We fit out reception areas in banks, clinics and offices. Our customers want a greeter that visitors walk up to without being asked. We need a human-sized reception robot on wheels, with a face, a head that turns and nods, a touch screen on its chest and two arms to point with. It greets people, shows them the way and leads them there.

We load our own dialogue software and service the robots on site, so wheels, battery and electronics must come out without dismantling the body.

It works indoors among adults and unsupervised children, on hard level floors and access ramps. People will lean on the screen, push the head and tug the arms. It backs onto our charging dock, whose two contacts sit one above the other on the centre line, 97.5 and 79.5 mm above the floor.

| Need | Target or limit |
|---|---|
| Yearly volume | 100 |
| Height | 1,600 mm |
| Mass | at most 55 kg |
| Turning on the spot, arms down | within an 800 mm circle |
| Leading speed | at least 0.6 m/s |
| Ramps | 1:12 |
| Running time | 8 h at 60 W mean, from 24 V |
| Screen | at least 8 inches, centre 1,050 to 1,350 mm high |
| Head | turns 40° and nods 10°, each way |
| Arms | from hanging to level; carry nothing; a tug along the swing harms no drive |
| Pushes with the base held, no damage | 100 N back on the screen; 50 N sideways on the head; 50 N sideways on an arm's end |
| Standing free | stays up under 50 N sideways on the head |
| Front touches an ankle | stops, at no more than 30 N |
| Descending stairs | stops short of the edge at leading speed |
| Emergency stop | 22 mm panel button to IEC 60947; releasing it starts nothing |

**Design reasoning**

**What the brief turns into**

Two loads rule the design. A hand of 50 N on the head, 1.5 m up, tips with 75 N·m. A push of 100 N on the screen, 1.19 m up, bends whatever holds the body upright. I budget 44.5 kg (437 N). A tally of the pieces comes nearer 50 kg, so I check the drives at 50.

**Standing up and turning round**

| Choice | At the brief's limits | Verdict |
|---|---|---|
| Driven axle 190 mm astern, castors ahead | the nose, 283 mm ahead of centre, sweeps a circle of 2 × 473 = 946 mm | too wide |
| Three omni wheels on a 230 mm radius | nearest tipping line at 115 mm: 437 × 0.115 = 50 N·m | tips |
| Two driven wheels amidships, four castors | circle about 640 mm; wide support | chosen |
| Drive wheels fixed to the chassis | hang about 8 mm clear at the foot of a 1:12 ramp | no grip |
| Drive wheels on springs | 18 mm of droop, 8 of rise | chosen |
| One 25 × 2 mm tube as spine | about 85 MPa; the tube alone bends 11 mm | loses |
| Two such tubes | 43 MPa, 5.5 mm | chosen |

The castors stand as far out as the cover allows. The bottom plate is 8 mm steel, about 13 kg (0.208 m² × 8 mm × 7,850 kg/m³). At 4 mm the robot would lose 64 N of weight and some 12 N·m of stability.

**Keeping the tyres on the floor**

Each wheel carrier slides on two rods under two springs of about 2 N/mm, pressed 24 mm: 49 N each. With the drives' own weight the tyres carry about 245 N. At a ramp's foot they still carry about 175 N, which pulls 52 N at a wet grip of 0.3. The ramp asks 490 × 0.083 = 41 N.

The gearmotors give 3.5 N·m each: 2 × 3.5 / 0.075 = 93 N. At 90 rpm a 150 mm wheel makes 0.7 m/s. Two 6001 bearings carry the axle, so the gearbox is largely spared the tyre's load. The tyre's 125 N acts 30 mm outside the outer bearing's middle: 22 MPa in the 12 mm axle.

**A spine inside a skin**

The screen's push puts 100 × 1.01 = 101 N·m on the column's foot, hence 43 MPa in the two tubes. The tubes stand 70 mm apart. The motor leads and the screen's cables pass between them, and the long power and data leads rise behind. Since the column carries the body, the shells can open for service. The skirt's halves and the base's three covers come off with the body in place.

**Arms that people will pull**

An arm shell of about 0.4 kg, its centre 0.13 m from the axis, needs 0.5 N·m when level. The servo is rated at 2 N·m. A tolerance ring between shaft and hub slips at 5 N·m, under the servo's stall of 6; that is 12 N at the tip.

Sideways, 50 N at 395 mm gives 20 N·m. On a servo's spline that would be ruinous, so the arm has its own 12 mm shaft in two bearings with centres 16 mm apart. Each takes 1.23 kN, about half a 6001's static rating; the shaft sees 116 MPa. A slotted disc passes only torque from servo to shaft.

**A head on a hollow spindle**

Two 6804 bearings with centres 65 mm apart carry the pan spindle. The head's 50 N loads the upper one with about 195 N. The tilt servo's cable runs through the spindle's 12 mm bore. Panning lifts nothing, so 0.7 N·m through a 1:1 gear pair is left for inertia and friction. Tilting a head taken as 1.5 kg, centred 0.1 m above its axis, needs 0.4 N·m at 15°; the servo is rated at 1. Screw heads serve as end stops.

**Seeing feet and stairs**

The whole front cover of the base floats on four rubber mounts and works two switches, so there is no dead strip between sensors. It ends 9 mm ahead of the stern covers, which leaves room for 7 mm of travel.

The forward drop sensors look down at 25° from 162 mm: they meet the floor 162 / tan 25° = 347 mm ahead. With half the weight on the tyres and a grip of 0.3, a stop from 0.7 m/s takes 0.7² / (2 × 1.47) = 167 mm, plus 21 mm for 30 ms of delay.

**How a hundred a year are made**

| Pieces | Material | Process and what it asks |
|---|---|---|
| Base covers, skirt, torso halves | ABS, 3 mm | thermoformed; split so that each half leaves its tool |
| Hips, waist, skull; arms | PA6, 3 mm; 4 mm | rotomoulded, since they close round their widest line; opened on the router |
| Face, screen housing, neck sleeve, shoulder caps | ABS | printed, filled, painted |
| Ribs, lugs, laps, head frame | ABS | printed; threads in metal inserts |
| Knee band | PETG | printed |
| Sensor bezels and holders, light ring | resin | printed, for the bezels' thin walls and a ring that lets light through |
| Plates, brackets | S235; yoke S355 | laser-cut, bent |
| Column | S235 | sawn tubes and cut plates, welded in a jig |
| Wheel carriers, shoulder blocks | 6061-T6 | milled |
| Hubs, pan housing and spindle | 6061-T6 | turned |
| Axles, guide rods, arm shafts | stainless 303 | turned |
| Pan gears | 6061-T6 on acetal | hobbed |

Motors, servos, bearings, castors, battery, lidar, display and computers are bought.

**Power and wiring**

A 24 V, 20 Ah pack lies low astern and slides out that way. Power and chassis boards sit on the deck, host and body boards on a panel behind the chest. Leads pass the body's plates through 24 mm grommets. The motor leads leave in a bow that gives with the suspension. Each contact of the stop button drops one of two relays in series, and a separate reset button pulls the drives in again.

**Putting it together**

1. Build the drives on the bench. Fit castors, tray and posts to the bottom plate.
2. Add the deck with its column and boards. Slide in drives, lidar and battery, then close the base.
3. Lower the bonded hips and waist over the column, then fit the skirt.
4. Add panel, shoulders, neck, torso, head and arms. Close the skirt's door last.

**The check**

| Target | Verdict |
|---|---|
| 100 a year | processes suit it; not costed |
| Height | met, 1,600 mm |
| Mass | met on paper, 44.5 kg budgeted, near 50 by tally against 55; to be weighed |
| 800 mm circle | met, about 640 mm, or 666 with a front castor swung straight out |
| Speed | met on the level, 0.7 m/s; missed on ramps, at 0.3 against 0.6: the tyres need more load or grip there, unless the buyer agrees to the slower pace |
| 1:12 ramp | met on paper, 52 N of grip against 41; it must slow to 0.3 m/s there, since a wet ramp lengthens the stop |
| 8 h | 480 Wh / 60 W = 8.0 h, with no reserve, so an ageing pack misses it; a larger one must be fitted, then tested |
| Screen | met, 9.6 inches at 1,190 mm |
| Head | met, 45° and 15° |
| Arms | level reached (90°); clutch to be tested |
| Pushes, base held | column and shaft hold, at 43 of S235's 235 MPa and 116 of 303's 190; the deck under the column, the chest's ABS wall behind the screen, the arm's rivet nuts, at about 240 N each, and the printed parts to be tested |
| Standing free | estimated 88 to 95 N·m against 75 near 50 kg, some 9 less at 44.5 kg; to be tested |
| Ankle | missed at leading speed: the switches open at an estimated 20 N, but the cover gives only 7 mm and the stop takes up to 188 |
| Stairs | met on paper, 188 mm against 347 |
| Emergency stop | the 22.3 mm hole suits a 22 mm button, which must be ordered to IEC 60947; circuit keeps the drives off after its release; to be tested |
| Dock contacts | met, 97.5 and 79.5 mm |
| Service on site | met for wheels, battery and the deck's boards, which come out with the body in place; host and body boards need the torso's back off, by six screws, and the buyer must say whether that counts as dismantling |

**It can still topple, creep and hurt feet**

The model that follows has none of these four changes. Each of them holds up its release, and with them mass, running time, turning circle and ramp have to be checked again:

- A push on the screen rolls the robot away. With its castors chocked, an estimated 55 to 72 N there would tip it. The rear castors must stand further astern, and stern covers, dock contacts and rear drop sensors with them, until it takes more than 100 × 1.19 = 119 N·m; how far, within the 800 mm circle and the springs' travel, has to be worked out.
- There is no holding brake. Stopped without power on a 1:12 ramp it creeps at an estimated 0.05 m/s, so it parks on the level. Each gearmotor needs a spring-applied brake that closes at standstill and without power, with a release by hand; the ramp asks 41 × 0.075 / 2 = 1.5 N·m at each wheel. It won't hold a full push on the screen, which takes most of the load off the tyres; how much it does hold has to be tested.
- The bumper is used up long before the robot stops from full speed, so it has to slow down near people. A safety-rated scanner, low enough for the 100 mm between bottom plate and deck, must take the lidar's place and cut the drives if the robot doesn't; the speed left at a touch, and softer mounts with more travel, have to be worked out for 30 N.
- The bumper feels only what stands between 58 and 134 mm; toes pass beneath. Its edge must come down as far as a ramp's foot allows and, below the drop sensors' view, flare out round the castors, which now swing out under it.

These weak spots stay open too:

- A square 10 mm sill needs a ramp strip; I have to ask the buyer which sites have one.
- Staff turn a slipped arm back by hand. If the buyer can't count on them, a clutch that finds its place again must replace the ring.
- A few pan gear pairs in a hundred may bind and need sorting at assembly, until their backlash is worked out afresh from the tolerances.

design.py (build123d, millimetres) builds the pieces and their assembly, and ends with product, the parts list, where each made piece names the folder of its shop programs. Its other words: bodies: what moves as one, the first standing still; joins: how the copies of a body hold; joints: a tree, each at 0 in the pose drawn; stops: copies that meet at the end of a range; couples: gears, screws, belts and cables; rolls: how it runs on the floor; springs: their two ends; cables: drawn only; order: each copy with the way it comes from, and how far; show: about six seconds of the product at work; along: threaded on before the wire is fixed; yearly: how many are made in a year; spec: the ratings, loads, sizes and flows of such a product; drives: what moves each axis; tools: tool points with their payload. Part 1 of 5:

FILE: design.py
"""Humanoid reception robot: two-wheel base, hourglass body, chest screen, two swinging arms and a head that pans and nods."""

import math
from bisect import bisect
from functools import cache
from itertools import accumulate

from build123d import *


# ------------------------------------------------------------------ skins
# A row: height, half width, front y, back y, y of the widest line, fullness in front, fullness behind (2 is an ellipse).
BASE = ((36, 294, -284, 256, -45, 2.6, 2.8), (90, 291, -281, 253, -45, 2.6, 2.8), (144, 288, -278, 250, -45, 2.6, 2.8))
SKIRT = ((120, 289, -279, 251, -45, 2.6, 2.1), (165, 281, -271, 243, -45, 2.6, 2.1), (205, 252, -247, 219, -42, 2.6, 2.1),
         (250, 205, -212, 183, -34, 2.55, 2.1), (300, 163, -168, 147, -20, 2.5, 2.1), (350, 137, -136, 123, -9, 2.4, 2.2),
         (400, 123, -116, 110, -3, 2.3, 2.3), (450, 117, -106, 104, 0, 2.3, 2.3), (515, 113, -100, 100, 0, 2.3, 2.3))
HIP = ((500, 114, -100, 100, 0, 2.3, 2.3), (565, 117, -103, 103, 0, 2.3, 2.3), (620, 125, -107, 109, 0, 2.3, 2.3),
       (670, 139, -111, 117, 0, 2.3, 2.3), (720, 151, -115, 125, 0, 2.3, 2.3), (775, 157, -117, 129, 0, 2.3, 2.3),
       (825, 151, -114, 123, 0, 2.3, 2.3), (870, 135, -105, 110, 0, 2.4, 2.4), (925, 115, -92, 93, 0, 2.6, 2.6))
TORSO = ((885, 118, -95, 94, 0, 2.6, 2.6), (915, 117, -95, 97, 0, 2.6, 2.6), (955, 117, -96, 104, 0, 2.6, 2.6),
         (1020, 119, -98, 110, 0, 2.6, 2.6), (1085, 123, -102, 111, 0, 2.6, 2.6), (1125, 127, -104, 109, 0, 2.6, 2.6),
         (1150, 137, -105, 105, 0, 2.5, 2.5), (1166, 156, -104, 104, 0, 2.3, 2.3), (1190, 176, -102, 102, 0, 2.1, 2.1),
         (1225, 185, -94, 94, 0, 2, 2), (1258, 177, -81, 81, 0, 2, 2), (1279, 156, -69, 69, 0, 2, 2), (1290, 128, -62, 62, 0, 2, 2),
         (1300, 92, -55, 55, 0, 2, 2), (1307, 63, -50, 50, 0, 2, 2), (1314, 49, -47, 47, 0, 2, 2), (1324, 45, -45, 45, 0, 2, 2),
         (1338, 44, -44, 44, 0, 2, 2))
HEAD = ((1367, 44, -50, 55, 5, 2, 2), (1375, 50, -62, 59, 5, 1.9, 2), (1382, 54, -76, 62, 5, 1.75, 2), (1392, 57, -82, 65, 5, 1.75, 2),
        (1406, 63, -83, 69, 6, 1.9, 2.1), (1420, 68, -84, 75, 7, 2.1, 2.1), (1440, 72, -84, 84, 9, 2.3, 2.2),
        (1465, 74, -83, 94, 12, 2.5, 2.3), (1490, 75, -83, 101, 14, 2.6, 2.4), (1515, 75, -84, 104, 14, 2.5, 2.4),
        (1540, 74, -81, 102, 14, 2.4, 2.4), (1560, 70, -72, 95, 14, 2.3, 2.3), (1578, 59, -57, 82, 13, 2.15, 2.15),
        (1591, 41, -35, 61, 13, 2, 2), (1598, 20, -11, 37, 13, 2, 2), (1600, 2, 11, 15, 13, 2, 2))
# The arm lies about its shoulder axis: y runs outward from its flat, and its half width runs fore and aft.
ARM = ((-425, 4, 19, 27, 23, 2, 2), (-421, 8, 16, 30, 23, 2, 2), (-413, 11, 14, 32, 23, 2, 2), (-395, 13, 13, 35, 24, 2.1, 2),
       (-345, 18, 12, 41, 26, 2.2, 2.1), (-265, 26, 10, 50, 30, 2.3, 2.1), (-160, 36, 8, 58, 32, 2.4, 2.1),
       (-95, 43, 4, 62, 31, 2.5, 2.1), (-50, 48, -3, 64, 29, 2.6, 2.1), (0, 50, -7, 65, 27, 2.6, 2.1), (30, 45, -5, 61, 26, 2.6, 2.1),
       (50, 34, -1, 52, 24, 2.4, 2.1), (63, 21, 5, 40, 22, 2.2, 2), (69, 9, 13, 29, 21, 2, 2), (70, 2, 19, 23, 21, 2, 2))
# The face's features, each a soft swelling (or hollow) on both sides: x, height, half width, half height, rise.
FEATURES = ((33, 1489, 21, 13, -7),  # eye socket
            (34, 1488, 16, 8, 5),  # eyelids
            (32, 1509, 26, 8, 1.5),  # brow
            (23, 1506, 8, 2.6, 1),  # eyebrow, inner end
            (37, 1510, 11, 2.6, 1.2),  # eyebrow, arch
            (52, 1508, 7, 2.4, 1),  # eyebrow, outer end
            (42, 1457, 19, 17, 3.5),  # cheek
            (43, 1412, 15, 13, 7),  # jaw
            (27, 1396, 14, 9, 5),  # jaw, toward the chin
            (0, 1483, 7, 18, 3),  # bridge of the nose
            (0, 1465, 8, 14, 9),  # back of the nose
            (0, 1451, 9, 8, 13),  # tip of the nose
            (12, 1446, 5.5, 6, 7),  # wing of the nose
            (9, 1441, 4, 2.5, -4),  # nostril
            (0, 1424, 24, 17, 2.5),  # muzzle
            (8, 1423.5, 12, 3.4, 3.4),  # upper lip
            (0, 1413, 17, 4.2, 5.5),  # lower lip
            (0, 1418.5, 22, 1.8, -3),  # line of the mouth
            (27, 1418, 4, 4, -1.5),  # corner of the mouth
            (0, 1404, 16, 4, -1.2),  # hollow under the lip
            (0, 1390, 18, 9, 3))  # chin

# ------------------------------------------------------------------ shells
WALL, ARM_WALL = 3, 4
EDGE_R = 7
GLUE_GAP = 0.1
BED = 2  # of polyurethane against the inside of a rotomoulding, which strays 0.8
SEAM, WIDE_SEAM = 0.5, 1.5  # the wide one at the edges of torso, hip and waist
BASE_Z = (58, 134)
SKIRT_Z = (136, 503)
SLOT_TOP, SLOT_END, SLOT_R = 165, -90, 10  # the lidar's slot
DOOR_Y, DOOR_SCREWS, TOP_LUG = 20, ((50, 203), (34, 440)), (52, 20, 18)  # the skirt's back half is a service door
LUG_X, LUG_Y, LUG_FOOT, LUG_H, SKIRT_POST, SKIRT_POST_L = 226, (-30, 60), 5, 24, (238, 32), 15  # the skirt stands on two lugs
WELL = (84, -268, 30)  # the lidar's well: half width, front, corner
BASE_OPENING = (WELL, (WELL[0], -150, 20), (270, -62, 20), (270, 66, 20), (110, 195, 20))  # one half
BUMPER_GAP = 9  # the base cover is the bumper, and ends so far ahead of the two stern covers
CHANNEL_W, CHANNEL_DEEP, CHANNEL_SLOPE = 9, 1, 20  # the channels round the front corners
CHANNEL = ((21, 112), (21.5, 140), (23, 175), (26, 208), (33, 238), (42, 256), (54, 263), (68, 257), (81, 241), (90, 213),
           (95, 178), (97, 140), (98, 112))  # degrees from the front, height
BAND_Z, BAND_T = 505, 12
HIP_Z = (BAND_Z + BAND_T, 905)
WAIST_Z, WAIST_STEP = (680, 910), 1.5
SCOOP_Z, SCOOP_R, SCOOP_TOP, SCOOP_TIP_R = 705, (112, 195), 864, 10  # the hip shell's rim dips in front and behind
SIDE_LAP, END_LAP, LAP_Z, LAP_DEEP = (24, 48, 8), (60, 36, 4), 860, 10  # width, length, and room for the seam
KNEE_OPENING, WAIST_OPENING = (160, 142, 40), (124, 102, 20)
KNEE_SCREWS = ((92, 0), (-92, 0), (0, 81), (0, -81))
WAIST_SCREWS, WAIST_PIN, WAIST_FLOAT = (35, 58), (8, 10), 3  # the waist may rise and sink on its pins
TORSO_Z, TORSO_HALF = (WAIST_Z[1] + WAIST_FLOAT, 1314.5), 155
PARTING_SHIFT = 18  # gives the torso's flat flanks their draft at the seam
TONGUE, TONGUE_Z = (24, 196, 9), 1022  # behind the seam of each flank: width, length, depth
SHOULDER_LUG_X, SHOULDER_LUG_Y, SHOULDER_LUG_FOOT = (116, 146), (-30, 40), 7
SHOULDER_LUG_SCREW, SHOULDER_SCREW = 10, (30, 1285)  # y of the screw into the shoulder block; y and height of the one through the back
BACK_Y, SPOT_FACE = 98.5, (10, 0.5)  # the flat of the back and the seats of its screws
CHEST_AT, CHEST_TILT = (0, -92, 1188), 11
CHEST_HOLE_D, VESA = 25, 75  # VESA 75
MIC_Z, MIC_PITCH, MIC_D, MIC_TILT = 1274, 33, 6, 30
HATCH, HATCH_T, HATCH_Z, HATCH_OPENING, HATCH_SCREWS = (118, 150, 12), 2, 1055, (88, 122, 10), (51, 60)
STOP_Z, STOP_HOLE = 1178, 22.3  # IEC 60947 panel hole
RESET_X, RESET_HOLE, RELEASE_HOLE = 36, 12.2, 16.2  # the release button mirrors the reset button
RADAR, RADAR_Z = (22, 20, 6), 1040  # behind the bare belly
SPEAKER_Y, SPEAKER_Z, GRILLE_D, GRILLE_PITCH = 38, 1030, 3, 7
SONAR_PITCH, SONAR_D, SONAR_HOLE, SONAR_RIM = 22, 16, 19, 24
SONAR_BORE, DOCK_SONAR_HOLE = 16.4, 19.4  # printed pairs of holes, with room for their pitch to stray
SKIRT_SONARS, KNEE_SONAR_Z = ((0, 250), (48, 240), (-48, 240)), 572  # degrees from the front, height
RIVET_NUT_D, RIVET_NUT_L = 6, 11  # as set

# ------------------------------------------------------------------ chassis
PLATE_Z, BOTTOM_T, PLATE_T, DECK_Z = 60, 8, 4, 168
PLATE_TOP, DECK_TOP = PLATE_Z + BOTTOM_T, DECK_Z + PLATE_T
PLATE = ((280, -264, 190), (280, 238, 210))  # a front and a rear corner, with their radii
PLATE_BREAK = 0.3  # both edges of the bottom plate's rim are broken, for the hands that lift the robot
DECK = (264, -255, 190, -38)  # half width, front, front corners, centre of the round stern
POST_D, POST_L = 12, DECK_Z - PLATE_TOP
POSTS = ((150, -95), (150, 85))
# The castors stand as far out as the cover lets them; the rear pair on lobes of the plate.
CASTORS, CASTOR_LOBE = ((205, -205), (190, 188)), 18
CASTOR_D, CASTOR_TRAIL, CASTOR_STEM = 50, 18, 25
COVER_POSTS, BUMPER_POSTS, ACCESS_D = ((222, 118), (90, 212)), ((135, -175), (235, -108)), 10
# The base cover floats on four rubber mounts, 9 N/mm together: 20 N opens a switch, and after about 7 mm the cover meets the chassis.
RUBBER_MOUNT, RUBBER_MOUNT_THREAD = (10, 15), 5
BUMPER_TURN, BUMPER_PLAY = 30, 0.3  # degrees from the front; between a switch's roller and the cover
MICROSWITCH, MICROSWITCH_AT, MICROSWITCH_HOLES, ROLLER_D = (28, 16, 10), (18, -22), (11.1, 5.15), 5  # DIN 41635 form A; its middle from the roller's tip
# Each drop sensor: x, y, degrees from the front, and the plate that it stands on.
# The front four look out through the lidar's slot, and see an edge 360 or more before any wheel meets it, at whatever angle.
# The rear two look out under the cover's rim, and see an edge 95 astern of the castors; the robot backs only onto its dock, at 0.2 m/s, and stops from that in 20.
DROP_SENSORS, DROP_SINK, DROP_DIP = ((170, -220, 0, DECK_TOP), (234, -152, 35, DECK_TOP), (140, 208, 140, PLATE_TOP)), 10, 25
DROP_SENSOR, DROP_BARREL, DROP_FLANGE, DROP_PITCH, DROP_BACK, DROP_NOTCH = (12, 22), (18, 25), (38, 14, 6), 29, 16, (20, 50, 2)
LIDAR_Y, LIDAR_Z, LIDAR_SCREWS = -208, 119, 20  # far enough back in its well to stay clear of the bumper's rim at full travel
LIDAR_HAT, LIDAR_HAT_Y, LIDAR_FEET = (87, 110, 100), -212, (101, 25)  # leg, tip of the foot, width
BATTERY, BATTERY_Y, BATTERY_LEAD = (134, 170, 80), 123, (56, 75)
TRAY_T, TRAY_HALF, TRAY_Y, PAD, PAD_T, PAD_SQUEEZED = 1.5, 91, 112, (124, 130, 5), 3, 2.2
STRAP_W, STRAP_SCREWS = 20, (81, 42)
DOCK, DOCK_Y, DOCK_Z, DOCK_SCREWS, DOCK_FOOT_T = (139, 75, 15), 255, 96.5, (55, 222), 12
GUARD, GUARD_AT, GUARD_SCREWS = (108, 32, 22), (214, -84), (30, 13)  # width, height, foot
DECK_STERN, GROUND_AT = 185, (-102, 122)
CONTACT, CONTACT_PITCH, CONTACT_DROP, CONTACT_SCREWS, DOCK_SOCKETS_X = (60, 10, 6), 18, 8, 20, 48
TERMINAL_L, TERMINAL_HOLE = 8, 7.5  # a brass pillar on each contact, which passes clear through the block's wall
DOCK_EYES_UP, DOCK_EYE_X, DOCK_EYE_D = 23, 36, 8  # the stern's sonar, between two receivers for the dock's beacon
GROMMET_HOLE = 24
DECK_WAY, COLUMN_WAYS = (100, -108), ((22, 34), (-22, 34), (0, -34))
CHASSIS_BOARD, CHASSIS_BOARD_HOLES, POWER_BOARD, POWER_BOARD_HOLES = (130, 80), (60, 35), (148, 100), (69, 45)
CHASSIS_BOARD_Y, POWER_BOARD_Y, BOARD_T, BOARD_GAP = -135, 130, 1.6, 8
MODULE_X, MODULE_SCREWS, CONVERTER_X, CONVERTER_SCREWS = 112, (20, 52), 170, 42

# ------------------------------------------------------------------ wheel drive; stations are measured outward along the axle
WHEEL_D, WHEEL_W, TRACK = 150, 36, 490
MOTOR_FACE, MOTOR_L, MOTOR_D, MOTOR_SCREWS, MOTOR_SHAFT = TRACK / 2 - 70, 112, 45, 21, 12
B6001, B6804, B625 = (12, 28, 8, 17.1), (20, 32, 7, 23.8), (5, 16, 5, 8.5)  # bore, outside, width, inner ring
JOURNAL_PRESS, BUSH_PRESS, PIN_PRESS = 0.01, 0.04, 0.02  # journals k5, bushes s7
# A bearing is tight on its shaft only. Its outer ring slides in an H7 seat, and the rib between a pair is END_FLOAT thinner than their spacer.
SEAT_SLIDE, END_FLOAT = 0.01, 0.1
SHAFT_D, SEAT_D, BEARING_W, PAN_SEAT_D = B6001[0], B6001[1] + SEAT_SLIDE, B6001[2], B6804[1] + SEAT_SLIDE
COLLAR_D, RIB_D, SPACER_L = 16.5, 24, 8
CARRIER_L, CARRIER_HALF, CARRIER_RISE, CARRIER_EARS, BUSH = 44, 26, 53, 56, (10, 14, 20)
GUIDE_L = 2 * BUSH[2]
WHEEL_BEARING = MOTOR_FACE + CARRIER_L - 2 * BEARING_W - SPACER_L
HUB_AT, HUB_L = TRACK / 2 - WHEEL_W / 2, 30
AXLE_AT, AXLE_HEAD_D, AXLE_HEAD_L, AXLE_SOCKET, AXLE_GRUB = MOTOR_FACE + 3, 26, 15, 15, 7
AXLE_L = HUB_AT + HUB_L - 1 - AXLE_AT
KEY, KEY_AT, KEYSEAT, KEYWAY, MOTOR_KEY = (4, 14), HUB_AT + 10, 2.5, 1.8, (4, 12)  # DIN 6885
ROD_X, ROD_Y, ROD_D, ROD_HEAD_D, ROD_THREAD = MOTOR_FACE + 34, 44, 9.96, 14, 15
# The castors touch 187 ahead of the axle and 206 behind it: at the foot of a slope of 10 degrees the tyres must drop 17, and on the crest of
# a 1:12 ramp rise 8; over a steeper crest the robot rocks on them.
DROOP, BUMP = 18, 8
CARRIER_TOP = WHEEL_D / 2 + CARRIER_RISE
SPRING_D, SPRING_WIRE, SPRING_L, SPRING_FREE, SPRING_COILS = 19, 1.8, DECK_Z - CARRIER_TOP, 64, 10

# ------------------------------------------------------------------ column
TUBE, TUBE_WALL, TUBE_R, TUBE_X = 25, 2, 4, 35
FOOT, FOOT_T, FOOT_BOLTS = 146, 6, 60
BRACKET_T, BEND_R, BEAM_T = 3, 3, 4
KNEE_PLATE, WAIST_PLATE, CAP_PLATE, CAP_T = (204, 180, 80), (150, 132, 35), (106, 64, 6), 6
BEAM_Z, BEAM, BEAM_BOLTS = 1185, (148, 40, 22, 138), (35, 23)  # half length, half width, flange height, half length of the flanges
BEAM_TOP = BEAM_Z + BEAM_T
TUBE_Z = DECK_TOP + FOOT_T
TUBE_L = BEAM_Z - CAP_T - TUBE_Z
PANEL_Z, PANEL_HALF, PANEL_FLANGE, PANEL_NOTCH = (928, 1174), 82, 44, 14
PANEL_BOLT_Z, PANEL_WAY_Z, SLEEVE_D = (940, 1163), 1153, 8
FRONT_POSTS, FRONT_POST_L = ((66, 963), (66, 1105)), 75
BACK_POSTS, BACK_POST_L = ((52, 963), (52, 1148)), 80
RIB_H, RIB_HALF = 16, 78
HOST, HOST_AT, HOST_HOLES = (112, 76), (0, 1094), (52, 33)
BODY_BOARD, BODY_BOARD_AT, BODY_BOARD_HOLES = (84, 78), (-24, 1009), (38, 35)
AMP, AMP_AT, AMP_HOLES = (34, 56), (52, 1012), 23
SPEAKER, SPEAKER_SCREWS = (28, 70, 14), 40

# ------------------------------------------------------------------ shoulder; stations are measured outward along its axis
SHOULDER_Z, ARM_X = 1225, 158
ARM_BACK, ARM_FORWARD, OVERTRAVEL = 20, 90, 5
BIG_SERVO, BIG_SERVO_EARS, BIG_HORN = (30, 65, 48, 17), (10, 3, 8.5, 76), (32, 24)
BLOCK_AT, BLOCK_L, BLOCK_HALF, BLOCK_TOP, BLOCK_SCREWS, CAP_SCREWS = 125, 24, 24, 25, 16, 19
BLOCK_DOWN = SHOULDER_Z - BEAM_TOP
STOP_R, STOP_W, STOP_DEEP, PIN_D = 19, 6, 4, 5
PIN_ANGLE = (ARM_FORWARD - ARM_BACK) / 2
SHAFT_AT, SHAFT_L, SHAFT_FLANGE = 118, 74, (48, 6)
HORN_FACE, COUPLING, COUPLING_SLOT = 113, (36, 4), (5.6, 8)  # an Oldham disc between horn and shaft; its slots' width and inner end
HUB_FLANGE, HUB_BOSS, HUB_PCD = (54, 4), (28, 22), 42
SLIP_RING, SLIP_TORQUE = (18, 20, 12), 5  # a tolerance ring between clutch sleeve and hub: bore, outside, width; N m
CLUTCH_LAND, CLUTCH_HEAD_L, CLUTCH_PLAY = 7, 12, 0.04
PINCH_AT, PINCH_SEAT, PINCH_HEAD_D, PINCH_HOLE = ARM_X + HUB_BOSS[1] + CLUTCH_HEAD_L / 2, 11, 7.5, 4.1  # the sleeve's screw passes through the shaft
CAP_AT = BLOCK_AT + BLOCK_L
FELT = (74, 62)
SERVO_FOOT, SERVO_FOOT_SCREWS = 28, (14, 75)

# ------------------------------------------------------------------ neck and head
NECK_POSTS, NECK_POST_L = (56, 27), 55
NECK_PLATE_Z = BEAM_TOP + NECK_POST_L
NECK_PLATE_TOP = NECK_PLATE_Z + BRACKET_T
SERVO, SERVO_EARS, HORN = (20, 40, 38, 10), (8.5, 2.5, 5, 48), (20, 14)  # standard servo, 25-tooth spline
HORN_REACH = 5.5
GEAR_MODULE, GEAR_TEETH, GEAR_W, GEAR_HUB, BACKLASH = 1, 44, 8, (32, 10), 0.1
GEAR_Z = NECK_PLATE_TOP - SERVO_EARS[0] - HORN_REACH - GEAR_W
PAN_SERVO_Y = GEAR_MODULE * GEAR_TEETH
NECK_Z = TORSO_Z[1] + WIDE_SEAM
HOUSING_D, HOUSING_PILOT, HOUSING_FLANGE, HOUSING_BORE, SLEEVE_PCD = 46, 36, (65, 7), 29, 39
PAN_RANGE, TILT_RANGE, TILT_OVERTRAVEL = 45, 15, 2
PAN_STOP_R, TILT_STOP_R, STOP_HEAD_D, PAN_PIN, SPINDLE_FLAT = 28, 30, 8.5, (5, 20), (8, 1)
HOUSING_L = NECK_Z - NECK_PLATE_Z
SPINDLE_Z, SPINDLE_BORE, SPINDLE_NECK, SPINDLE_FLANGE, SPINDLE_PILOT, YOKE_PCD = 1222, 12, 23.5, (36, 6), (16, 2), 27
SPINDLE_RELIEF, SPINDLE_LAND, PAN_SPACER_L = 0.2, 3, HOUSING_L - 2 * B6804[2]  # a land at each end of the relief centres the spacer
SLEEVE_H, RING_H, NECK_R, NECK_BORE = 56, 10, (47, 44.5, 42.5), 81
THROAT = (36, 48, 22)  # the lit V under the chin: half width, depth of its point, and the radius that rounds this
LAMP_Z, LAMP_BOARD, LAMP_PCD = 1342, (76, 40), 62
YOKE_Z, YOKE_X, YOKE_HALF, TILT_Z = 1366, (-34.5, 23), 16, 1400
FRAME_X, FRAME_T, FRAME_HALF, FRAME_H, FRAME_WINDOW = 41, 6, 14, 135, 38
FACE_SCREWS, BULKHEAD_Z, BULKHEAD_T = ((34, 1452), (34, 1525)), (1443, 1534), 8
SKULL_SCREWS, WING = (2, 12), (8, 20)  # under the ears
SKULL_SLEEVE, SKULL_HOLE, SKULL_WASHER = (3.2, 6, 5), 6.5, (3.2, 9, 0.8)
HEAD_BOTTOM, CHIN_RISE, CHIN_LAND = 1375, 2, 1.5
JAW_SLOT, JAW_TURN, JAW_Z, JAW_RAKE = (24, 5), 60, 1388, 24  # the neck's light shows through both sides of the jaw
HORN_SLEEVE_D = 5
EYE_X, EYE_Z, EYE, EYE_TURN, EYE_Y, EYEBALL_R, IRIS_D = 34, 1487, (34, 14), 13, -76.5, 40, 13
EAR_Y, EAR_Z, EAR_D, EAR_X, EAR_H = 24, 1504, 70, 66, 26
WING_X = EAR_X - SKULL_SLEEVE[2]  # the head frame ends 2 short of the skull's wall
EAR_FLUTES, EAR_FLUTE = 18, 6  # round the rim
MAGNET, MAGNET_AT = (6, 3), SKULL_WASHER[2] + 1.65  # on the heads of the skull's screws

# ------------------------------------------------------------------ screen
SCREEN, SCREEN_WINDOW, SCREEN_HALF_T, SCREEN_WALL = (245, 165, 6), (208, 130), 10, 2
SCREEN_DROP, SCREEN_SCREWS, MOUNT, MOUNT_L = 8, (117, 77), 92, 30
# The back's screw holes (ISO 273 coarse) are slotted toward its middle, since the two prints shrink unequally.
SCREEN_SLOT, SCREEN_COUNTERBORE, SCREEN_BOSS_D = (4.2, 3.6), (7, 4), 10
DISPLAY, CAMERA_UP = (222, 141, 5), 75.5  # a 9.6-inch 16:10 panel, which lights 207 x 129

# ------------------------------------------------------------------ sockets on the boards, from each board's middle
POWER_SOCKETS = {"battery": (61, 22), "driver": (34, -30), "servo rail": (3, -41), "12 V rail": (65, -3), "chassis": (64, -20),
                 "switch": (13, 43), "stop": (-6, 43), "reset": (-22, 43), "dock": (31, 42), "jack": (47, 42), "frame": (-56, 43),
                 "status": (-67, 22), "driver's outputs": (-50, -33), "left motor": (-65, -17.5), "right motor": (-35, -17.5), "release": (-50, -43.5),
                 "bumper 1": (-34, 43), "bumper 2": (-45, 43)}
CHASSIS_SOCKETS = {"supply": (-57, 21), "computer": (-57, 8), "dock eye 1": (27, 20), "dock eye 2": (40, 20), "driver": (57, -14), "status": (57, 10),
                   "left odometer": (8, 33), "right odometer": (-8, 33),
                   **{f"drop {k}": at for k, at in enumerate(((side * x, 33) for x in (22, 34.5, 47) for side in (1, -1)), 1)},
                   "sonar 1": (-8, -33), "sonar 2": (24, -33), "sonar 3": (-24, -33), "sonar 4": (8, -33), "sonar 5": (40, -33)}
BODY_SOCKETS = {"supply": (-34, -14), "host": (20, -32), "left shoulder": (-27, 12), "right shoulder": (13.5, 12), "pan": (-13.5, 12),
                "tilt": (0, 12), "lamps": (27, 12)}
LAMP_SOCKET = (0, 28)

# Metric coarse threads: pitch, clearance hole.
METRIC = {3: (0.5, 3.4), 4: (0.7, 4.5), 5: (0.8, 5.5), 6: (1, 6.6), 8: (1.25, 9), 10: (1.5, 10.5)}
INSERT_L = 6


# ================================================================== helpers

UP, DOWN = (Align.CENTER, Align.CENTER, Align.MIN), (Align.CENTER, Align.CENTER, Align.MAX)


def both(*spots):
    """Each place, on the right and on the left."""
    return [(side * x, y) for x, y in spots for side in (1, -1)]


def four(x, y, at=(0, 0)):
    return [(at[0] + a, at[1] + b) for a, b in both((x, y), (x, -y))]


def polar(radius, angle):
    return radius * math.cos(math.radians(angle)), radius * math.sin(math.radians(angle))


def ring(pcd, count, start=45):
    return [polar(pcd / 2, start + 360 * k / count) for k in range(count)]


def top(z):
    return Plane.XY.offset(z)


def under(z):
    """The plane at z, looking down; x runs as it does above, y the other way."""
    return Plane((0, 0, z), x_dir=(1, 0, 0), z_dir=(0, 0, -1))


def front(y):
    """The plane at y, looking forward; its coordinates are x and z."""
    return Plane.XZ.offset(-y)


def rear(y):
    """The plane at y, looking back; its coordinates are -x and z."""
    return Plane((0, y, 0), x_dir=(-1, 0, 0), z_dir=(0, 1, 0))


def flank(x, side=1):
    """The plane at side * x, looking outward; its coordinates are side * y and z."""
    return Plane((side * x, 0, 0), x_dir=(0, side, 0), z_dir=(side, 0, 0))


def on(plane, spots=((0, 0),), z=0):
    """Places on a plane."""
    return [plane.location * Pos(x, y, z) for x, y in spots]


def holes(plane, spots, d, depth):
    with Locations(on(plane, spots)):
        Cylinder(d / 2, depth, align=DOWN, mode=Mode.SUBTRACT)


def bosses(plane, spots, d, height):
    with Locations(on(plane, spots)):
        Cylinder(d / 2, height, align=UP)


def clear(m):
    return METRIC[m][1]


def drill_depth(m, depth):
    return depth + 3 * METRIC[m][0]


def tapped(plane, spots, m, depth):
    """Blind tapped holes, drilled three pitches deeper than their thread."""
    holes(plane, spots, m, depth)
    holes(plane, spots, m - METRIC[m][0], drill_depth(m, depth))


def insert_holes(plane, spots, m):
    holes(plane, spots, m + 1, INSERT_L + 2)


def outline(*corners):
    """A face through corners (x, y) or (x, y, radius)."""
    face = Face(Wire.make_polygon([c[:2] for c in corners]))
    for x, y, *r in corners:
        if r and r[0]:
            face = face.fillet_2d(r[0], [face.vertices().sort_by_distance((x, y, 0))[0]])
    return face


def symmetric(*corners):
    """An outline from its right half."""
    return outline(*corners, *[(-c[0], *c[1:]) for c in reversed(corners)])


def window(plane, size, depth, at=(0, 0)):
    """Cuts a rounded rectangle (width, height, radius) down from a plane."""
    with BuildSketch(plane) as sketch:
        with Locations(at):
            RectangleRounded(*size)
    extrude(sketch.sketch, amount=-depth, mode=Mode.SUBTRACT)


def turned(corners, mode=Mode.ADD):
    """Revolves corners (radius, z) about z."""
    revolve(Plane.XZ * outline(*corners), Axis.Z, mode=mode)


def folded(line, t, r, half):
    """Sheet t thick along a line of square bends in x and z, inside radius r, reaching half to each side in y."""
    ways = [(Vector(b) - Vector(a)).normalized() for a, b in zip(line, line[1:])]
    sides = []
    for side in (1, -1):
        corners = []
        for k, p in enumerate(line):
            near = ways[max(k - 1, 0):k + 1]
            shift = sum((Vector(-w.Y, w.X) for w in near), Vector()) * (side * t / 2)
            radius = 0 if len(near) == 1 else r if near[0].cross(near[1]).Z * side > 0 else r + t
            corners.append((p[0] + shift.X, p[1] + shift.Y, radius))
        sides += corners[::side]
    extrude(Plane.XZ * outline(*sides), amount=half, both=True)


def box(x, y, z):
    """A block between limits, as a solid."""
    return Solid.make_box(x[1] - x[0], y[1] - y[0], z[1] - z[0], Plane((x[0], y[0], z[0])))


def slab(z0, z1):
    return box((-400, 400), (-400, 400), (z0, z1))


def beyond(plane, depth=0.0):
    """All that lies in front of a plane, from depth behind it."""
    return plane * box((-300, 300), (-400, 400), (-depth, 100))


# ================================================================== skins

@cache
def profile(rows):
    """The rows as a smooth function of u, 0 to 1 along the outline: a natural cubic spline through each column."""
    run = [0, *accumulate(math.hypot(b[0] - a[0], max(abs(q - p) for p, q in zip(a[1:4], b[1:4]))) for a, b in zip(rows, rows[1:]))]
    knots = [s / run[-1] for s in run]
    steps = [b - a for a, b in zip(knots, knots[1:])]
    bends = []
    for column in zip(*rows):
        rates = [(b - a) / h for a, b, h in zip(column, column[1:], steps)]
        bend = [0.0] * len(rows)
        for _ in range(40):
            for k in range(1, len(rows) - 1):
                bend[k] = (6 * (rates[k] - rates[k - 1]) - steps[k - 1] * bend[k - 1] - steps[k] * bend[k + 1]) / (2 * (steps[k - 1] + steps[k]))
        bends.append(bend)

    @cache
    def row(u):
        k = min(max(bisect(knots, u) - 1, 0), len(steps) - 1)
        t, h = (u - knots[k]) / steps[k], steps[k]
        return [a * (1 - t) + b * t + h * h / 6 * (m[k] * ((1 - t) ** 3 - 1 + t) + m[k + 1] * (t ** 3 - t))
                for a, b, m in zip(rows[k], rows[k + 1], bends)]
    return row


def spot(rows, u, turn, depth=0.0):
    """The point of a skin at u, turn degrees round from the front toward +x, and depth under its surface."""
    z, half, ahead, behind, mid, full_ahead, full_behind = profile(rows)(u)
    c, s = polar(1, turn)
    n, reach = (full_ahead, mid - ahead) if c > 0 else (full_behind, behind - mid)
    r = (abs(s) ** n + abs(c) ** n) ** (-1 / n)
    point = Vector(half * r * s, mid - reach * r * c, z)
    return point - outward(rows, u, turn) * depth if depth else point


def outward(rows, u, turn):
    """The skin's normal there."""
    across = spot(rows, u, turn + 0.5) - spot(rows, u, turn - 0.5)
    return across.cross(spot(rows, u + 0.001, turn) - spot(rows, u - 0.001, turn)).normalized()


def solve(rising, value, low, high):
    """Where a rising function reaches a value."""
    for _ in range(36):
        middle = (low + high) / 2
        low, high = (middle, high) if rising(middle) < value else (low, middle)
    return middle


def level(rows, z):
    """The u at which a skin reaches the height z."""
    return solve(lambda u: profile(rows)(u)[0], z, -0.1, 1.1)


def seat(rows, turn, z):
    """The plane that touches a skin, its x level."""
    u = level(rows, z)
    normal = outward(rows, u, turn)
    return Plane(spot(rows, u, turn), x_dir=Vector(0, 0, 1).cross(normal), z_dir=normal)


def loop(points):
    return Wire([Edge.make_spline(points, periodic=True, parameters=list(range(len(points) + 1)))])


def levelled(points):
    z = sum(p.Z for p in points) / len(points)
    return [Vector(p.X, p.Y, z) for p in points]


def lofted(loops):
    """A solid through closed loops of points, with level ends."""
    return Solid.make_loft([loop(points) for points in (levelled(loops[0]), *loops[1:-1], levelled(loops[-1]))])


TURNS = [7.5 * i for i in range(48)]


@cache
def skin(rows, depth=0.0, count=24, seam=180):
    """All that lies deeper than depth under a skin."""
    return lofted([[spot(rows, k / (count - 1), seam + turn, depth) for turn in TURNS] for k in range(count)])


@cache
def rim(rows, z, way, inset, seam):
    """Where a ball of the edge radius touches the skin and a flat end at z, turn by turn; way is 1 at the top and -1 at the bottom."""
    return [solve(lambda u: spot(rows, u, seam + turn, inset + EDGE_R).Z, z - way * EDGE_R, -0.1, 1.1) for turn in TURNS]


def capped(rows, depth, low=None, high=None, inset=0.0, count=24, seam=180):
    """A skin that is set in by inset and closed by flat ends with rounded edges, as it lies depth under its surface."""
    starts, stops = rim(rows, low, -1, inset, seam) if low else [0] * len(TURNS), rim(rows, high, 1, inset, seam)
    loops = [[spot(rows, a + (b - a) * k / (count - 1), seam + turn, inset + depth) for a, b, turn in zip(starts, stops, TURNS)] for k in range(count)]
    if not low:
        loops[0] = levelled(loops[0])
    faces = [*Shell.make_loft([loop(points) for points in loops]).faces(), *([] if low else [Face(loop(loops[0]))])]
    for way, us in ((-1, starts), (1, stops))[not low:]:
        balls = [(spot(rows, u, seam + turn, inset + EDGE_R), outward(rows, u, seam + turn)) for u, turn in zip(us, TURNS)]
        edge = [loop([centre + (normal * (1 - k / 6) + Vector(0, 0, way * k / 6)).normalized() * (EDGE_R - depth) for centre, normal in balls]) for k in range(7)]
        faces += [*Shell.make_loft(edge).faces(), Face(edge[-1])]
    return Solid(Shell(faces)).fix()


def channel_section(depth, rise=3):
    """Across a channel, and out from the skin, as it lies depth under the surface."""
    half, floor = CHANNEL_W / 2 + depth * math.tan(math.radians(CHANNEL_SLOPE / 2)), -CHANNEL_DEEP - depth
    mouth = half + rise / math.tan(math.radians(CHANNEL_SLOPE))
    return (-half, floor), (half, floor), (mouth, floor + rise), (-mouth, floor + rise)


def channel(side, depth):
    """The channel round one of the skirt's front corners."""
    guide = Edge.make_spline([(4 * turn, z, 0) for turn, z in CHANNEL])
    wires, count = [], 2 * len(CHANNEL)
    for k in range(count):
        here, ahead = (seat(SKIRT, side * p.X / 4, p.Y) for p in (guide @ (0.999 * k / (count - 1) + step) for step in (0, 0.001)))
        across = (ahead.origin - here.origin).normalized().cross(here.z_dir)
        wires.append(Wire.make_polygon([here.origin + across * a + here.z_dir * b for a, b in channel_section(depth)]))
    return Solid.make_loft(wires)


def base_channels(depth, rise, upper):
    """The channels run on straight down the base cover's side, from the height upper."""
    middle, prisms = BASE[1][0], []
    for turn, _ in both(CHANNEL[1], CHANNEL[-2]):
        plane = seat(BASE, turn, middle)
        section = Wire.make_polygon([plane.from_local_coords((a, upper - middle, b)) for a, b in channel_section(depth, rise)])
        prisms.append(Solid.extrude(Face(section), plane.y_dir * (BASE[0][0] - upper)))
    return prisms


@cache
def base_form(depth):
    return capped(BASE, depth, high=BASE_Z[1], count=4)


@cache
def skirt_form(depth):
    body = capped(SKIRT, depth, high=SKIRT_Z[1])
    for side in (1, -1):
        body = (body - channel(side, depth)).solid()
    return body


@cache
def door_form(depth):
    return capped(SKIRT, depth, high=SKIRT_Z[1], seam=0)


@cache
def hip_form(depth):
    return capped(HIP, depth, *HIP_Z)


@cache
def waist_form(depth):
    return capped(HIP, depth, *WAIST_Z, WAIST_STEP, 16)


def torso_rows(side):
    """The front (-1) or back (1) half's skin; the fuller a row, the further its widest line lies beyond the seam."""
    return tuple((*row[:4], -side * PARTING_SHIFT * (row[5] - 2), *row[5:]) for row in TORSO)


@cache
def torso_form(depth, side=-1):
    """The torso, flattened under the screen or round the hatch."""
    return (skin(torso_rows(side), depth, 48, 90 - 90 * side) - beyond(HATCH_PLANE if side > 0 else CHEST, depth)).solid()


@cache
def arm_form(depth):
    return (skin(ARM, depth, 70, 130) - box((-80, 80), (-30, depth), (-200, 100))).solid()


def scoop(grow=0.0):
    """What the hip shell lacks and the waist shell fills, seen from the front; the line is grow further out."""
    low, high = SCOOP_R
    centre = Vector(0, SCOOP_Z + low) + Vector(polar(low - high, -45))
    rise = math.degrees(math.asin((SCOOP_TOP - SCOOP_TIP_R - centre.Y) / (high + SCOOP_TIP_R)))
    knee, tip = (centre + Vector(polar(high + grow, angle)) for angle in (-45, rise))
    shelf = centre + Vector(polar(high + SCOOP_TIP_R, rise)) + Vector(0, SCOOP_TIP_R - grow)
    with BuildSketch() as sketch:
        with BuildLine():
            RadiusArc((-knee.X, knee.Y), knee, -(low + grow))
            for side in (1, -1):
                a, b, c = (Vector(side * p.X, p.Y) for p in (knee, tip, shelf))
                RadiusArc(a, b, -side * (high + grow))
                RadiusArc(b, c, side * (SCOOP_TIP_R - grow))
                Polyline(c, (side * 170, c.Y), (side * 170, 930), (0, 930))
        make_face()
    return sketch.sketch


def relief(x, z):
    """How far the face stands out from the bare head."""
    return sum(rise * math.exp(-((x - side * at) / wide) ** 2 - ((z - height) / high) ** 2)
               for at, height, wide, high, rise in FEATURES for side in ((1, -1) if at else (1,)))


@cache
def sculpted(depth, count=110):
    """The head with its features, about the face's own origin; the points crowd in front and thin out over the crown."""
    loops = []
    for k in range(count):
        t = k / (count - 1)
        turns = [180 + 360 * i / count + 36 * math.sin(2 * math.pi * i / count) for i in range(count)]
        points = [spot(HEAD, 0.6 * t + 0.4 * t ** 4, turn, depth) for turn in turns]
        loops.append([p - Vector(0, relief(p.X, p.Z) * min(max(-p.Y / 34 - 0.65, 0), 1), 0) for p in points])
    return FACE_PLANE.to_local_coords(lofted(loops))


@cache
def face_form(depth):
    """What lies in front of the head's seam and above the chin's opening."""
    low = HEAD_BOTTOM - EYE_Z
    side_view = outline((low, 0), (130, 0), (130, 120), (low + 120 * math.tan(math.radians(CHIN_RISE)), 120))
    return (sculpted(depth) & Solid.extrude(front(-100) * side_view, (0, 200, 0))).solid()


@cache
def skull_form(depth):
    """The bare head, with a flat seat sunk into each side for an ear."""
    body = skin(HEAD, depth, 36, 0)
    for plane in EARS:
        r = EAR_D / 2 + 0.2 + depth
        body -= plane * Solid.revolve(Plane.XZ * outline((0, -depth), (r, -depth, depth), (r + 0.5, 20), (0, 20)), 360, Axis.Z)
    return body.solid()


# ================================================================== planes that pieces share

def leaning(origin, tilt):
    """A plane that looks forward and tilt degrees up."""
    ahead, up = polar(1, tilt)
    return Plane(origin, x_dir=(1, 0, 0), z_dir=(0, -ahead, up))


def from_above(planes, spots):
    """The x and y of spots on each of some planes."""
    return [tuple(place.position)[:2] for plane in planes for place in on(plane, spots)]


def switch_plane(side):
    """The middle plane of a bumper switch: y runs out through the cover, x along it toward the corner."""
    wall = seat(BASE, side * BUMPER_TURN, PLATE_TOP + MICROSWITCH[2] / 2)
    x, y, _ = wall.from_local_coords((0, 0, -WALL - BUMPER_PLAY))
    return Plane((x, y, wall.origin.Z), x_dir=wall.x_dir * side, z_dir=(0, 0, -side))


CHEST = leaning(CHEST_AT, CHEST_TILT)
SCREEN_PLANE = leaning(CHEST.from_local_coords((0, -SCREEN_DROP, MOUNT_L + 2 * SCREEN_HALF_T)), CHEST_TILT)
MIC_PLANE = leaning(spot(TORSO, level(TORSO, MIC_Z), 0), MIC_TILT)
MIC_PORTS, MIC_DEEP, MIC_SCREWS = [((k - 1.5) * MIC_PITCH, 0) for k in range(4)], 16, both((MIC_PITCH, 0))
HATCH_PLANE = Plane((0, BACK_Y, HATCH_Z), x_dir=(-1, 0, 0), z_dir=(0, 1, 0))
DOCK_PLANE = Plane((0, DOCK_Y, DOCK_Z), x_dir=(-1, 0, 0), z_dir=(0, 1, 0))
PANEL_Y = TUBE / 2 + BRACKET_T
SONAR_SEATS = [*(seat(SKIRT, turn, z) for turn, z in SKIRT_SONARS), seat(HIP, 0, KNEE_SONAR_Z),
               DOCK_PLANE.shift_origin((0, DOCK_Y, DOCK_Z + DOCK_EYES_UP))]
SONAR_EYES = both((SONAR_PITCH / 2, 0))
GRILLE_TURN = solve(lambda turn: spot(torso_rows(1), level(TORSO, SPEAKER_Z), turn).Y, SPEAKER_Y, 90, 180)
GRILLES = [seat(torso_rows(1), side * GRILLE_TURN, SPEAKER_Z) for side in (1, -1)]
GRILLE = [(0, 0), *ring(2 * GRILLE_PITCH, 6, 0), *ring(4 * GRILLE_PITCH, 12, 0)]
EYES = [Plane((side * EYE_X, EYE_Y, EYE_Z), x_dir=(*polar(side, side * EYE_TURN), 0), z_dir=(*polar(1, side * EYE_TURN - 90), 0)) for side in (1, -1)]
EARS = [flank(EAR_X, side).shift_origin((side * EAR_X, EAR_Y, EAR_Z)) for side in (1, -1)]
FACE_PLANE = Plane((0, -FRAME_HALF, EYE_Z), x_dir=(0, 0, 1), z_dir=(0, -1, 0))
SKULL_HOLES = [[(side * SKULL_SCREWS[0], EAR_Z + k * SKULL_SCREWS[1]) for k in (1, -1)] for side in (1, -1)]
DOOR_SEATS = [seat(SKIRT, side * solve(lambda turn: spot(SKIRT, level(SKIRT, z), turn).Y, y, 90, 180), z) for y, z in DOOR_SCREWS for side in (1, -1)]
SHOULDER_TURN = solve(lambda turn: spot(TORSO, level(TORSO, SHOULDER_SCREW[1]), turn).Y, SHOULDER_SCREW[0], 90, 180)
SHOULDER_SEATS = [seat(TORSO, side * SHOULDER_TURN, SHOULDER_SCREW[1]) for side in (1, -1)]
SHOULDER_LUG_Z, SHOULDER_LUG_HOLES = SHOULDER_Z + BLOCK_TOP, both((BLOCK_AT + BLOCK_L / 2, SHOULDER_LUG_SCREW))
TONGUE_SEAT = seat(TORSO, 90, TONGUE_Z)
LAP_SEATS = [seat(HIP, 90, LAP_Z), seat(HIP, 0, SCOOP_Z), seat(HIP, 180, SCOOP_Z)]
JAW_SEATS = [seat(HEAD, side * JAW_TURN, JAW_Z) for side in (1, -1)]
RADAR_SEAT = seat(TORSO, 0, RADAR_Z)
CONTACTS = [(0, k * CONTACT_PITCH / 2 - CONTACT_DROP) for k in (1, -1)]
CONTACT_HOLES, DOCK_EYES = four(CONTACT_SCREWS, CONTACT_PITCH / 2, (0, -CONTACT_DROP)), both((DOCK_EYE_X, DOCK_EYES_UP))
EAR_MAGNETS = [(SKULL_SCREWS[0] - EAR_Y, k * SKULL_SCREWS[1]) for k in (1, -1)]
STRAP_HOLES = four(*STRAP_SCREWS, (0, TRAY_Y))
GUARD_HOLES = both(*((GUARD_AT[0] + k * GUARD_SCREWS[0], GUARD_AT[1] + GUARD_SCREWS[1]) for k in (1, -1)))
VESA_HOLES = four(VESA / 2, VESA / 2)
RODS = four(ROD_X, ROD_Y)
DROPS = [Plane((side * x, y, z), x_dir=(*polar(1, side * turn), 0), z_dir=(0, 0, 1)) for x, y, turn, z in DROP_SENSORS for side in (1, -1)]
DECK_DROPS, PLATE_DROPS = DROPS[:4], DROPS[4:]
DROP_LENS = leaning((0, 0, -DROP_SINK), -DROP_DIP)
DROP_LENSES = [Plane(plane.location * DROP_LENS.location) for plane in DROPS]
DROP_HOLES = both((DROP_PITCH / 2, DROP_BACK))
DECK_DROP_SCREWS, PLATE_DROP_SCREWS = from_above(DECK_DROPS, DROP_HOLES), from_above(PLATE_DROPS, DROP_HOLES)
BUMPER_SWITCHES = [switch_plane(side) for side in (1, -1)]
SWITCH_HOLES = [(MICROSWITCH_AT[0] + k * MICROSWITCH_HOLES[0], MICROSWITCH_AT[1] + k * MICROSWITCH_HOLES[1]) for k in (1, -1)]
SWITCH_SCREWS = from_above(BUMPER_SWITCHES, SWITCH_HOLES)
LIDAR_HAT_SCREWS = four(*LIDAR_FEET, (0, LIDAR_HAT_Y))
DECK_BOARD_SCREWS = four(*CHASSIS_BOARD_HOLES, (0, CHASSIS_BOARD_Y)) + four(*POWER_BOARD_HOLES, (0, POWER_BOARD_Y))
DECK_UNIT_SCREWS = four(*MODULE_SCREWS, (MODULE_X, 0)) + four(*MODULE_SCREWS, (-MODULE_X, 0)) + four(CONVERTER_X, CONVERTER_SCREWS)
PANEL_BOARD_SCREWS = four(*HOST_HOLES, HOST_AT) + four(*BODY_BOARD_HOLES, BODY_BOARD_AT) + [(AMP_AT[0], AMP_AT[1] + k * AMP_HOLES) for k in (1, -1)]

PANEL_BOLTS = both(*((TUBE_X, z) for z in PANEL_BOLT_Z))
TUBES = both((TUBE_X, 0))


def servo_holes(size, ears):
    """The four holes in a servo's ears, from its output; the case runs toward +y."""
    return four(ears[2], ears[3] / 2, (0, size[1] / 2 - size[3]))


def axis_plane(z, side):
    """The frame of a wheel's or shoulder's axis at height z: its z runs outward, its y up."""
    return Plane((0, 0, z), x_dir=(0, side, 0), z_dir=(side, 0, 0))


PAN_SERVO = Plane((0, PAN_SERVO_Y, NECK_PLATE_TOP), x_dir=(0, 1, 0), z_dir=(0, 0, -1))
TILT_SERVO = Plane((YOKE_X[1] + BRACKET_T / 2 + SERVO_EARS[1], 0, TILT_Z), x_dir=(0, 0, -1), z_dir=(1, 0, 0))

BIG_SERVO_AT = HORN_FACE - HORN_REACH - BIG_SERVO_EARS[0]
SERVO_BRACKET_X = BIG_SERVO_AT - BIG_SERVO_EARS[1] - BEAM_T / 2
PAN_SERVO_HOLES = [(y, PAN_SERVO_Y + x) for x, y in servo_holes(SERVO, SERVO_EARS)]
# Screw heads are the neck's stops: the housing's rear two meet a pin in the spindle's gear, and two on the yoke meet the head frame's cheek.
HOUSING_SCREWS = four(*polar(PAN_STOP_R, 90 - PAN_RANGE - OVERTRAVEL - math.degrees(math.asin((PAN_PIN[0] + STOP_HEAD_D) / 2 / PAN_STOP_R))))
TILT_STOPS = both(polar(TILT_STOP_R, 90 - TILT_RANGE - TILT_OVERTRAVEL - math.degrees(math.asin((FRAME_HALF + STOP_HEAD_D / 2) / TILT_STOP_R))))
PANEL_MID = sum(PANEL_Z) / 2
SPEAKER_HOLES = [(SPEAKER_Y, SPEAKER_Z + k * SPEAKER_SCREWS) for k in (1, -1)]


# ================================================================== body shells

def open_base(posts):
    """Cuts the top of a base cover away round lidar, posts and wheels, and drills it for its screws."""
    extrude(top(BASE_Z[1] + 1) * symmetric(*BASE_OPENING), amount=WALL + 2, dir=(0, 0, -1), mode=Mode.SUBTRACT)
    holes(top(BASE_Z[1] + 1), posts, clear(4), WALL + 2)


def make_base_cover():
    """The front of the base, and its bumper. A key reaches its four screws through the deck, and it draws off ahead."""
    with BuildPart() as cover:
        add(base_form(0) & box((-320, 320), (-320, DOOR_Y), (BASE_Z[0] - 5, 200)))
        add(base_form(WALL), mode=Mode.SUBTRACT)
        add(base_channels(WALL, 2, BASE_Z[1] - WALL))
        add(base_channels(0, 4, BASE_Z[1] + 10), mode=Mode.SUBTRACT)
        split(bisect_by=top(BASE_Z[0]))
        open_base(both(*BUMPER_POSTS))
    return cover.part


def make_left_stern_cover():
    """Reaches from the bumper to the dock block; two screws free it, and it draws off sideways."""
    with BuildPart() as cover:
        add(base_form(0) & box((DOCK[0] / 2 + WIDE_SEAM, 320), (DOOR_Y + BUMPER_GAP, 320), (BASE_Z[0], 200)))
        add(base_form(WALL), mode=Mode.SUBTRACT)
        open_base(COVER_POSTS)
    return cover.part


def make_right_stern_cover():
    with BuildPart() as cover:
        add(mirror(make_left_stern_cover(), Plane.YZ, mode=Mode.PRIVATE))
    return cover.part


SKIRT_OPENING = (KNEE_PLATE[0] + 2, KNEE_PLATE[1] + 2, KNEE_PLATE[2] + 1)


def skirt_half(form, y):
    """Adds the skirt between two y, with its top open round the knee plate."""
    add(form(0) & box((-320, 320), y, (SKIRT_Z[0], 600)))
    add(form(WALL), mode=Mode.SUBTRACT)
    window(top(SKIRT_Z[1] + 1), SKIRT_OPENING, WALL + 3)


def make_skirt():
    """With the door off, two screws free it, and it draws off ahead."""
    with BuildPart() as skirt:
        skirt_half(skirt_form, (-320, DOOR_Y))
        with BuildSketch(flank(-320)):
            add(outline((-320, 100), (SLOT_END, 100), (SLOT_END, SLOT_TOP, SLOT_R), (-320, SLOT_TOP)))
        extrude(amount=640, mode=Mode.SUBTRACT)
        for plane in SONAR_SEATS[:3]:
            holes(plane.offset(3), SONAR_EYES, SONAR_HOLE, 14)
    return skirt.part


def make_skirt_door():
    """Behind it lie the fuses, the deck's plugs and the battery."""
    with BuildPart() as door:
        skirt_half(door_form, (DOOR_Y + SEAM, 320))
        for plane in DOOR_SEATS:
            holes(plane.offset(2), [(0, 0)], clear(4), WALL + 4)
    return door.part


LUG_Z = DECK_TOP + SKIRT_POST_L


def make_left_lug():
    """Glued under the skirt's edge; it stands on a pillar of the deck, and the door is screwed to its free end."""
    land = 2
    with BuildPart() as lug:
        add((skirt_form(WALL + GLUE_GAP) & box((LUG_X, 300), LUG_Y, (LUG_Z + land, LUG_Z + LUG_H))).solid())
        extrude(lug.faces().sort_by(Axis.Z)[0], land)
        holes(top(LUG_Z + LUG_H), [SKIRT_POST], 12, LUG_H - LUG_FOOT)
        holes(top(LUG_Z + LUG_H), [SKIRT_POST], clear(5), LUG_H)
        holes(DOOR_SEATS[0], [(0, 0)], 5, WALL + INSERT_L + 2)
    return lug.part


def make_right_lug():
    with BuildPart() as lug:
        add(mirror(make_left_lug(), Plane.YZ, mode=Mode.PRIVATE))
    return lug.part


def make_right_top_lug():
    """Glued under the skirt's edge; the door is screwed to its free end."""
    long, wide, deep = TOP_LUG
    with BuildPart() as lug:
        add((DOOR_SEATS[3].to_local_coords(skirt_form(WALL + GLUE_GAP)) & box((-wide / 2, long - wide / 2), (-wide / 2, wide / 2), (-deep, 10))).solid())
        holes(top(0), [(0, 0)], 5, WALL + INSERT_L + 2)
    return lug.part


def make_left_top_lug():
    with BuildPart() as lug:
        add(mirror(make_right_top_lug(), Plane.YZ, mode=Mode.PRIVATE))
    return lug.part


def make_knee_band():
    """Spaces the hip shell from the knee plate; its rim lies 1.5 inside the hip's skin."""
    with BuildPart() as band:
        add(skin(HIP, WAIST_STEP) & slab(BAND_Z, HIP_Z[0]))
        window(top(HIP_Z[0]), KNEE_OPENING, BAND_T)
        holes(top(HIP_Z[0]), KNEE_SCREWS, clear(4), BAND_T)
    return band.part


def make_hip_shell():
    with BuildPart() as hip:
        add(hip_form(0))
        extrude(Plane.XZ * scoop(), amount=200, both=True, mode=Mode.SUBTRACT)
        add(hip_form(WALL), mode=Mode.SUBTRACT)
        window(top(HIP_Z[0] + WALL + 1), KNEE_OPENING, WALL + 2)
        holes(top(HIP_Z[0] + WALL + 1), KNEE_SCREWS, RIVET_NUT_D, WALL + 2)
        holes(SONAR_SEATS[3].offset(3), SONAR_EYES, SONAR_HOLE, 14)
    return hip.part


def make_waist_shell():
    """Bonded into the hip shell's rim over four laps, in a jig that holds both by their moulded outsides; the waist plate's pins only steady its top."""
    with BuildPart() as waist:
        add(waist_form(0))
        extrude(Plane.XZ * scoop(-WIDE_SEAM), amount=200, both=True, mode=Mode.INTERSECT)
        add(waist_form(WALL), mode=Mode.SUBTRACT)
        window(top(WAIST_Z[1] + 1), WAIST_OPENING, WALL + 2)
        holes(top(WAIST_Z[1] + 1), four(*WAIST_SCREWS), WAIST_PIN[0] + 1, WALL + 2)
    return waist.part


def behind_seam(plane, wide, long, seam, deep=LAP_DEEP):
    """What lies behind the hip shell, and behind the waist shell, where their seam crosses a plane."""
    return [(plane.to_local_coords(form(WALL + GLUE_GAP)) & box((-wide / 2, wide / 2), along, (-deep, 10))).solid()
            for form, along in ((hip_form, (-long / 2, -seam)), (waist_form, (-seam, long / 2)))]


def make_lap(plane, wide, long, seam):
    """Bridges the seam of hip and waist, with a step for each. It lies on its bed, and touches neither shell."""
    with BuildPart() as lap:
        add(behind_seam(plane, wide, long, seam))
    return lap.part


def make_bed(plane, wide, long, seam):
    """The adhesive under a lap, which fills whatever the two walls leave."""
    with BuildPart() as bed:
        add(behind_seam(plane, wide, long, seam))
        add(behind_seam(plane.offset(BED), wide + 2, long + 2, seam, LAP_DEEP + BED), mode=Mode.SUBTRACT)
    return bed.part


def make_side_lap():
    return make_lap(LAP_SEATS[0], *SIDE_LAP)


def make_front_lap():
    return make_lap(LAP_SEATS[1], *END_LAP)


def make_back_lap():
    return make_lap(LAP_SEATS[2], *END_LAP)


def torso_half(side):
    """Adds the front (-1) or back (1) half of the torso, open at waist, neck and shoulders."""
    add(torso_form(0, side) & box((-TORSO_HALF, TORSO_HALF), sorted((side * WIDE_SEAM / 2, side * 200)), TORSO_Z))
    add(torso_form(WALL, side), mode=Mode.SUBTRACT)


def make_torso_front():
    with BuildPart() as torso:
        torso_half(-1)
        holes(CHEST.offset(1), VESA_HOLES, clear(4), WALL + 2)
        holes(CHEST.offset(1), [(0, 0)], CHEST_HOLE_D, WALL + 2)
        holes(MIC_PLANE.offset(2), MIC_PORTS, MIC_D, 14)
    return torso.part


def make_torso_back():
    with BuildPart() as torso:
        torso_half(1)
        window(HATCH_PLANE.offset(1), HATCH_OPENING, WALL + 2)
        holes(HATCH_PLANE.offset(1), four(*HATCH_SCREWS), RIVET_NUT_D, WALL + 2)
        holes(rear(BACK_Y + 1), both(*BACK_POSTS), clear(4), WALL + 2)
        holes(rear(BACK_Y + 1), both(*BACK_POSTS), SPOT_FACE[0], SPOT_FACE[1] + 1)
        holes(rear(BACK_Y + 1), [(0, STOP_Z)], STOP_HOLE, WALL + 2)
        holes(rear(BACK_Y + 1), [(-RESET_X, STOP_Z)], RESET_HOLE, WALL + 2)
        holes(rear(BACK_Y + 1), [(RESET_X, STOP_Z)], RELEASE_HOLE, WALL + 2)
        for plane in GRILLES:
            holes(plane.offset(2), GRILLE, GRILLE_D, 9)
        for plane in SHOULDER_SEATS:
            holes(plane.offset(2), [(0, 0)], clear(4), WALL + 4)
    return torso.part


def make_tongue():
    """Half its width is glued behind the front's edge; the back slides over the other half, and is held flush."""
    wide, long, deep = TONGUE
    with BuildPart() as tongue:
        add((TONGUE_SEAT.to_local_coords(torso_form(WALL + GLUE_GAP)) & box((-wide / 2, 0), (-long / 2, long / 2), (-deep, 10))).solid())
        mirror(about=Plane.YZ)
    return tongue.part


def make_left_shoulder_lug():
    """Glued under the front's shoulder and screwed down on the shoulder block; the back lies on its free end, and is screwed to it."""
    (inner, outer), (ahead, astern), z, foot = SHOULDER_LUG_X, SHOULDER_LUG_Y, SHOULDER_LUG_Z, SHOULDER_LUG_SCREW + 8
    with BuildPart() as lug:
        with BuildSketch(flank(inner)):
            add(outline((-foot, z), (foot, z), (astern, z + astern - foot), (astern, TORSO_Z[1]), (ahead, TORSO_Z[1]), (ahead, z - ahead - foot)))
        extrude(amount=outer - inner)
        add(torso_form(WALL + GLUE_GAP), mode=Mode.INTERSECT)
        holes(top(TORSO_Z[1]), SHOULDER_LUG_HOLES[:1], 10, TORSO_Z[1] - z - SHOULDER_LUG_FOOT)
        holes(top(TORSO_Z[1]), SHOULDER_LUG_HOLES[:1], clear(5), TORSO_Z[1] - z)
        holes(SHOULDER_SEATS[0], [(0, 0)], 5, WALL + INSERT_L + 2)
    return lug.part


def make_right_shoulder_lug():
    with BuildPart() as lug:
        add(mirror(make_left_shoulder_lug(), Plane.YZ, mode=Mode.PRIVATE))
    return lug.part


def make_hatch():
    with BuildPart() as hatch:
        with BuildSketch():
            RectangleRounded(*HATCH)
            with Locations(four(*HATCH_SCREWS)):
                Circle(clear(4) / 2, mode=Mode.SUBTRACT)
            with Locations((0, 38), (0, -38)):
                with GridLocations(0, 9, 1, 4):
                    SlotOverall(64, 3, mode=Mode.SUBTRACT)
        extrude(amount=HATCH_T)
    return hatch.part
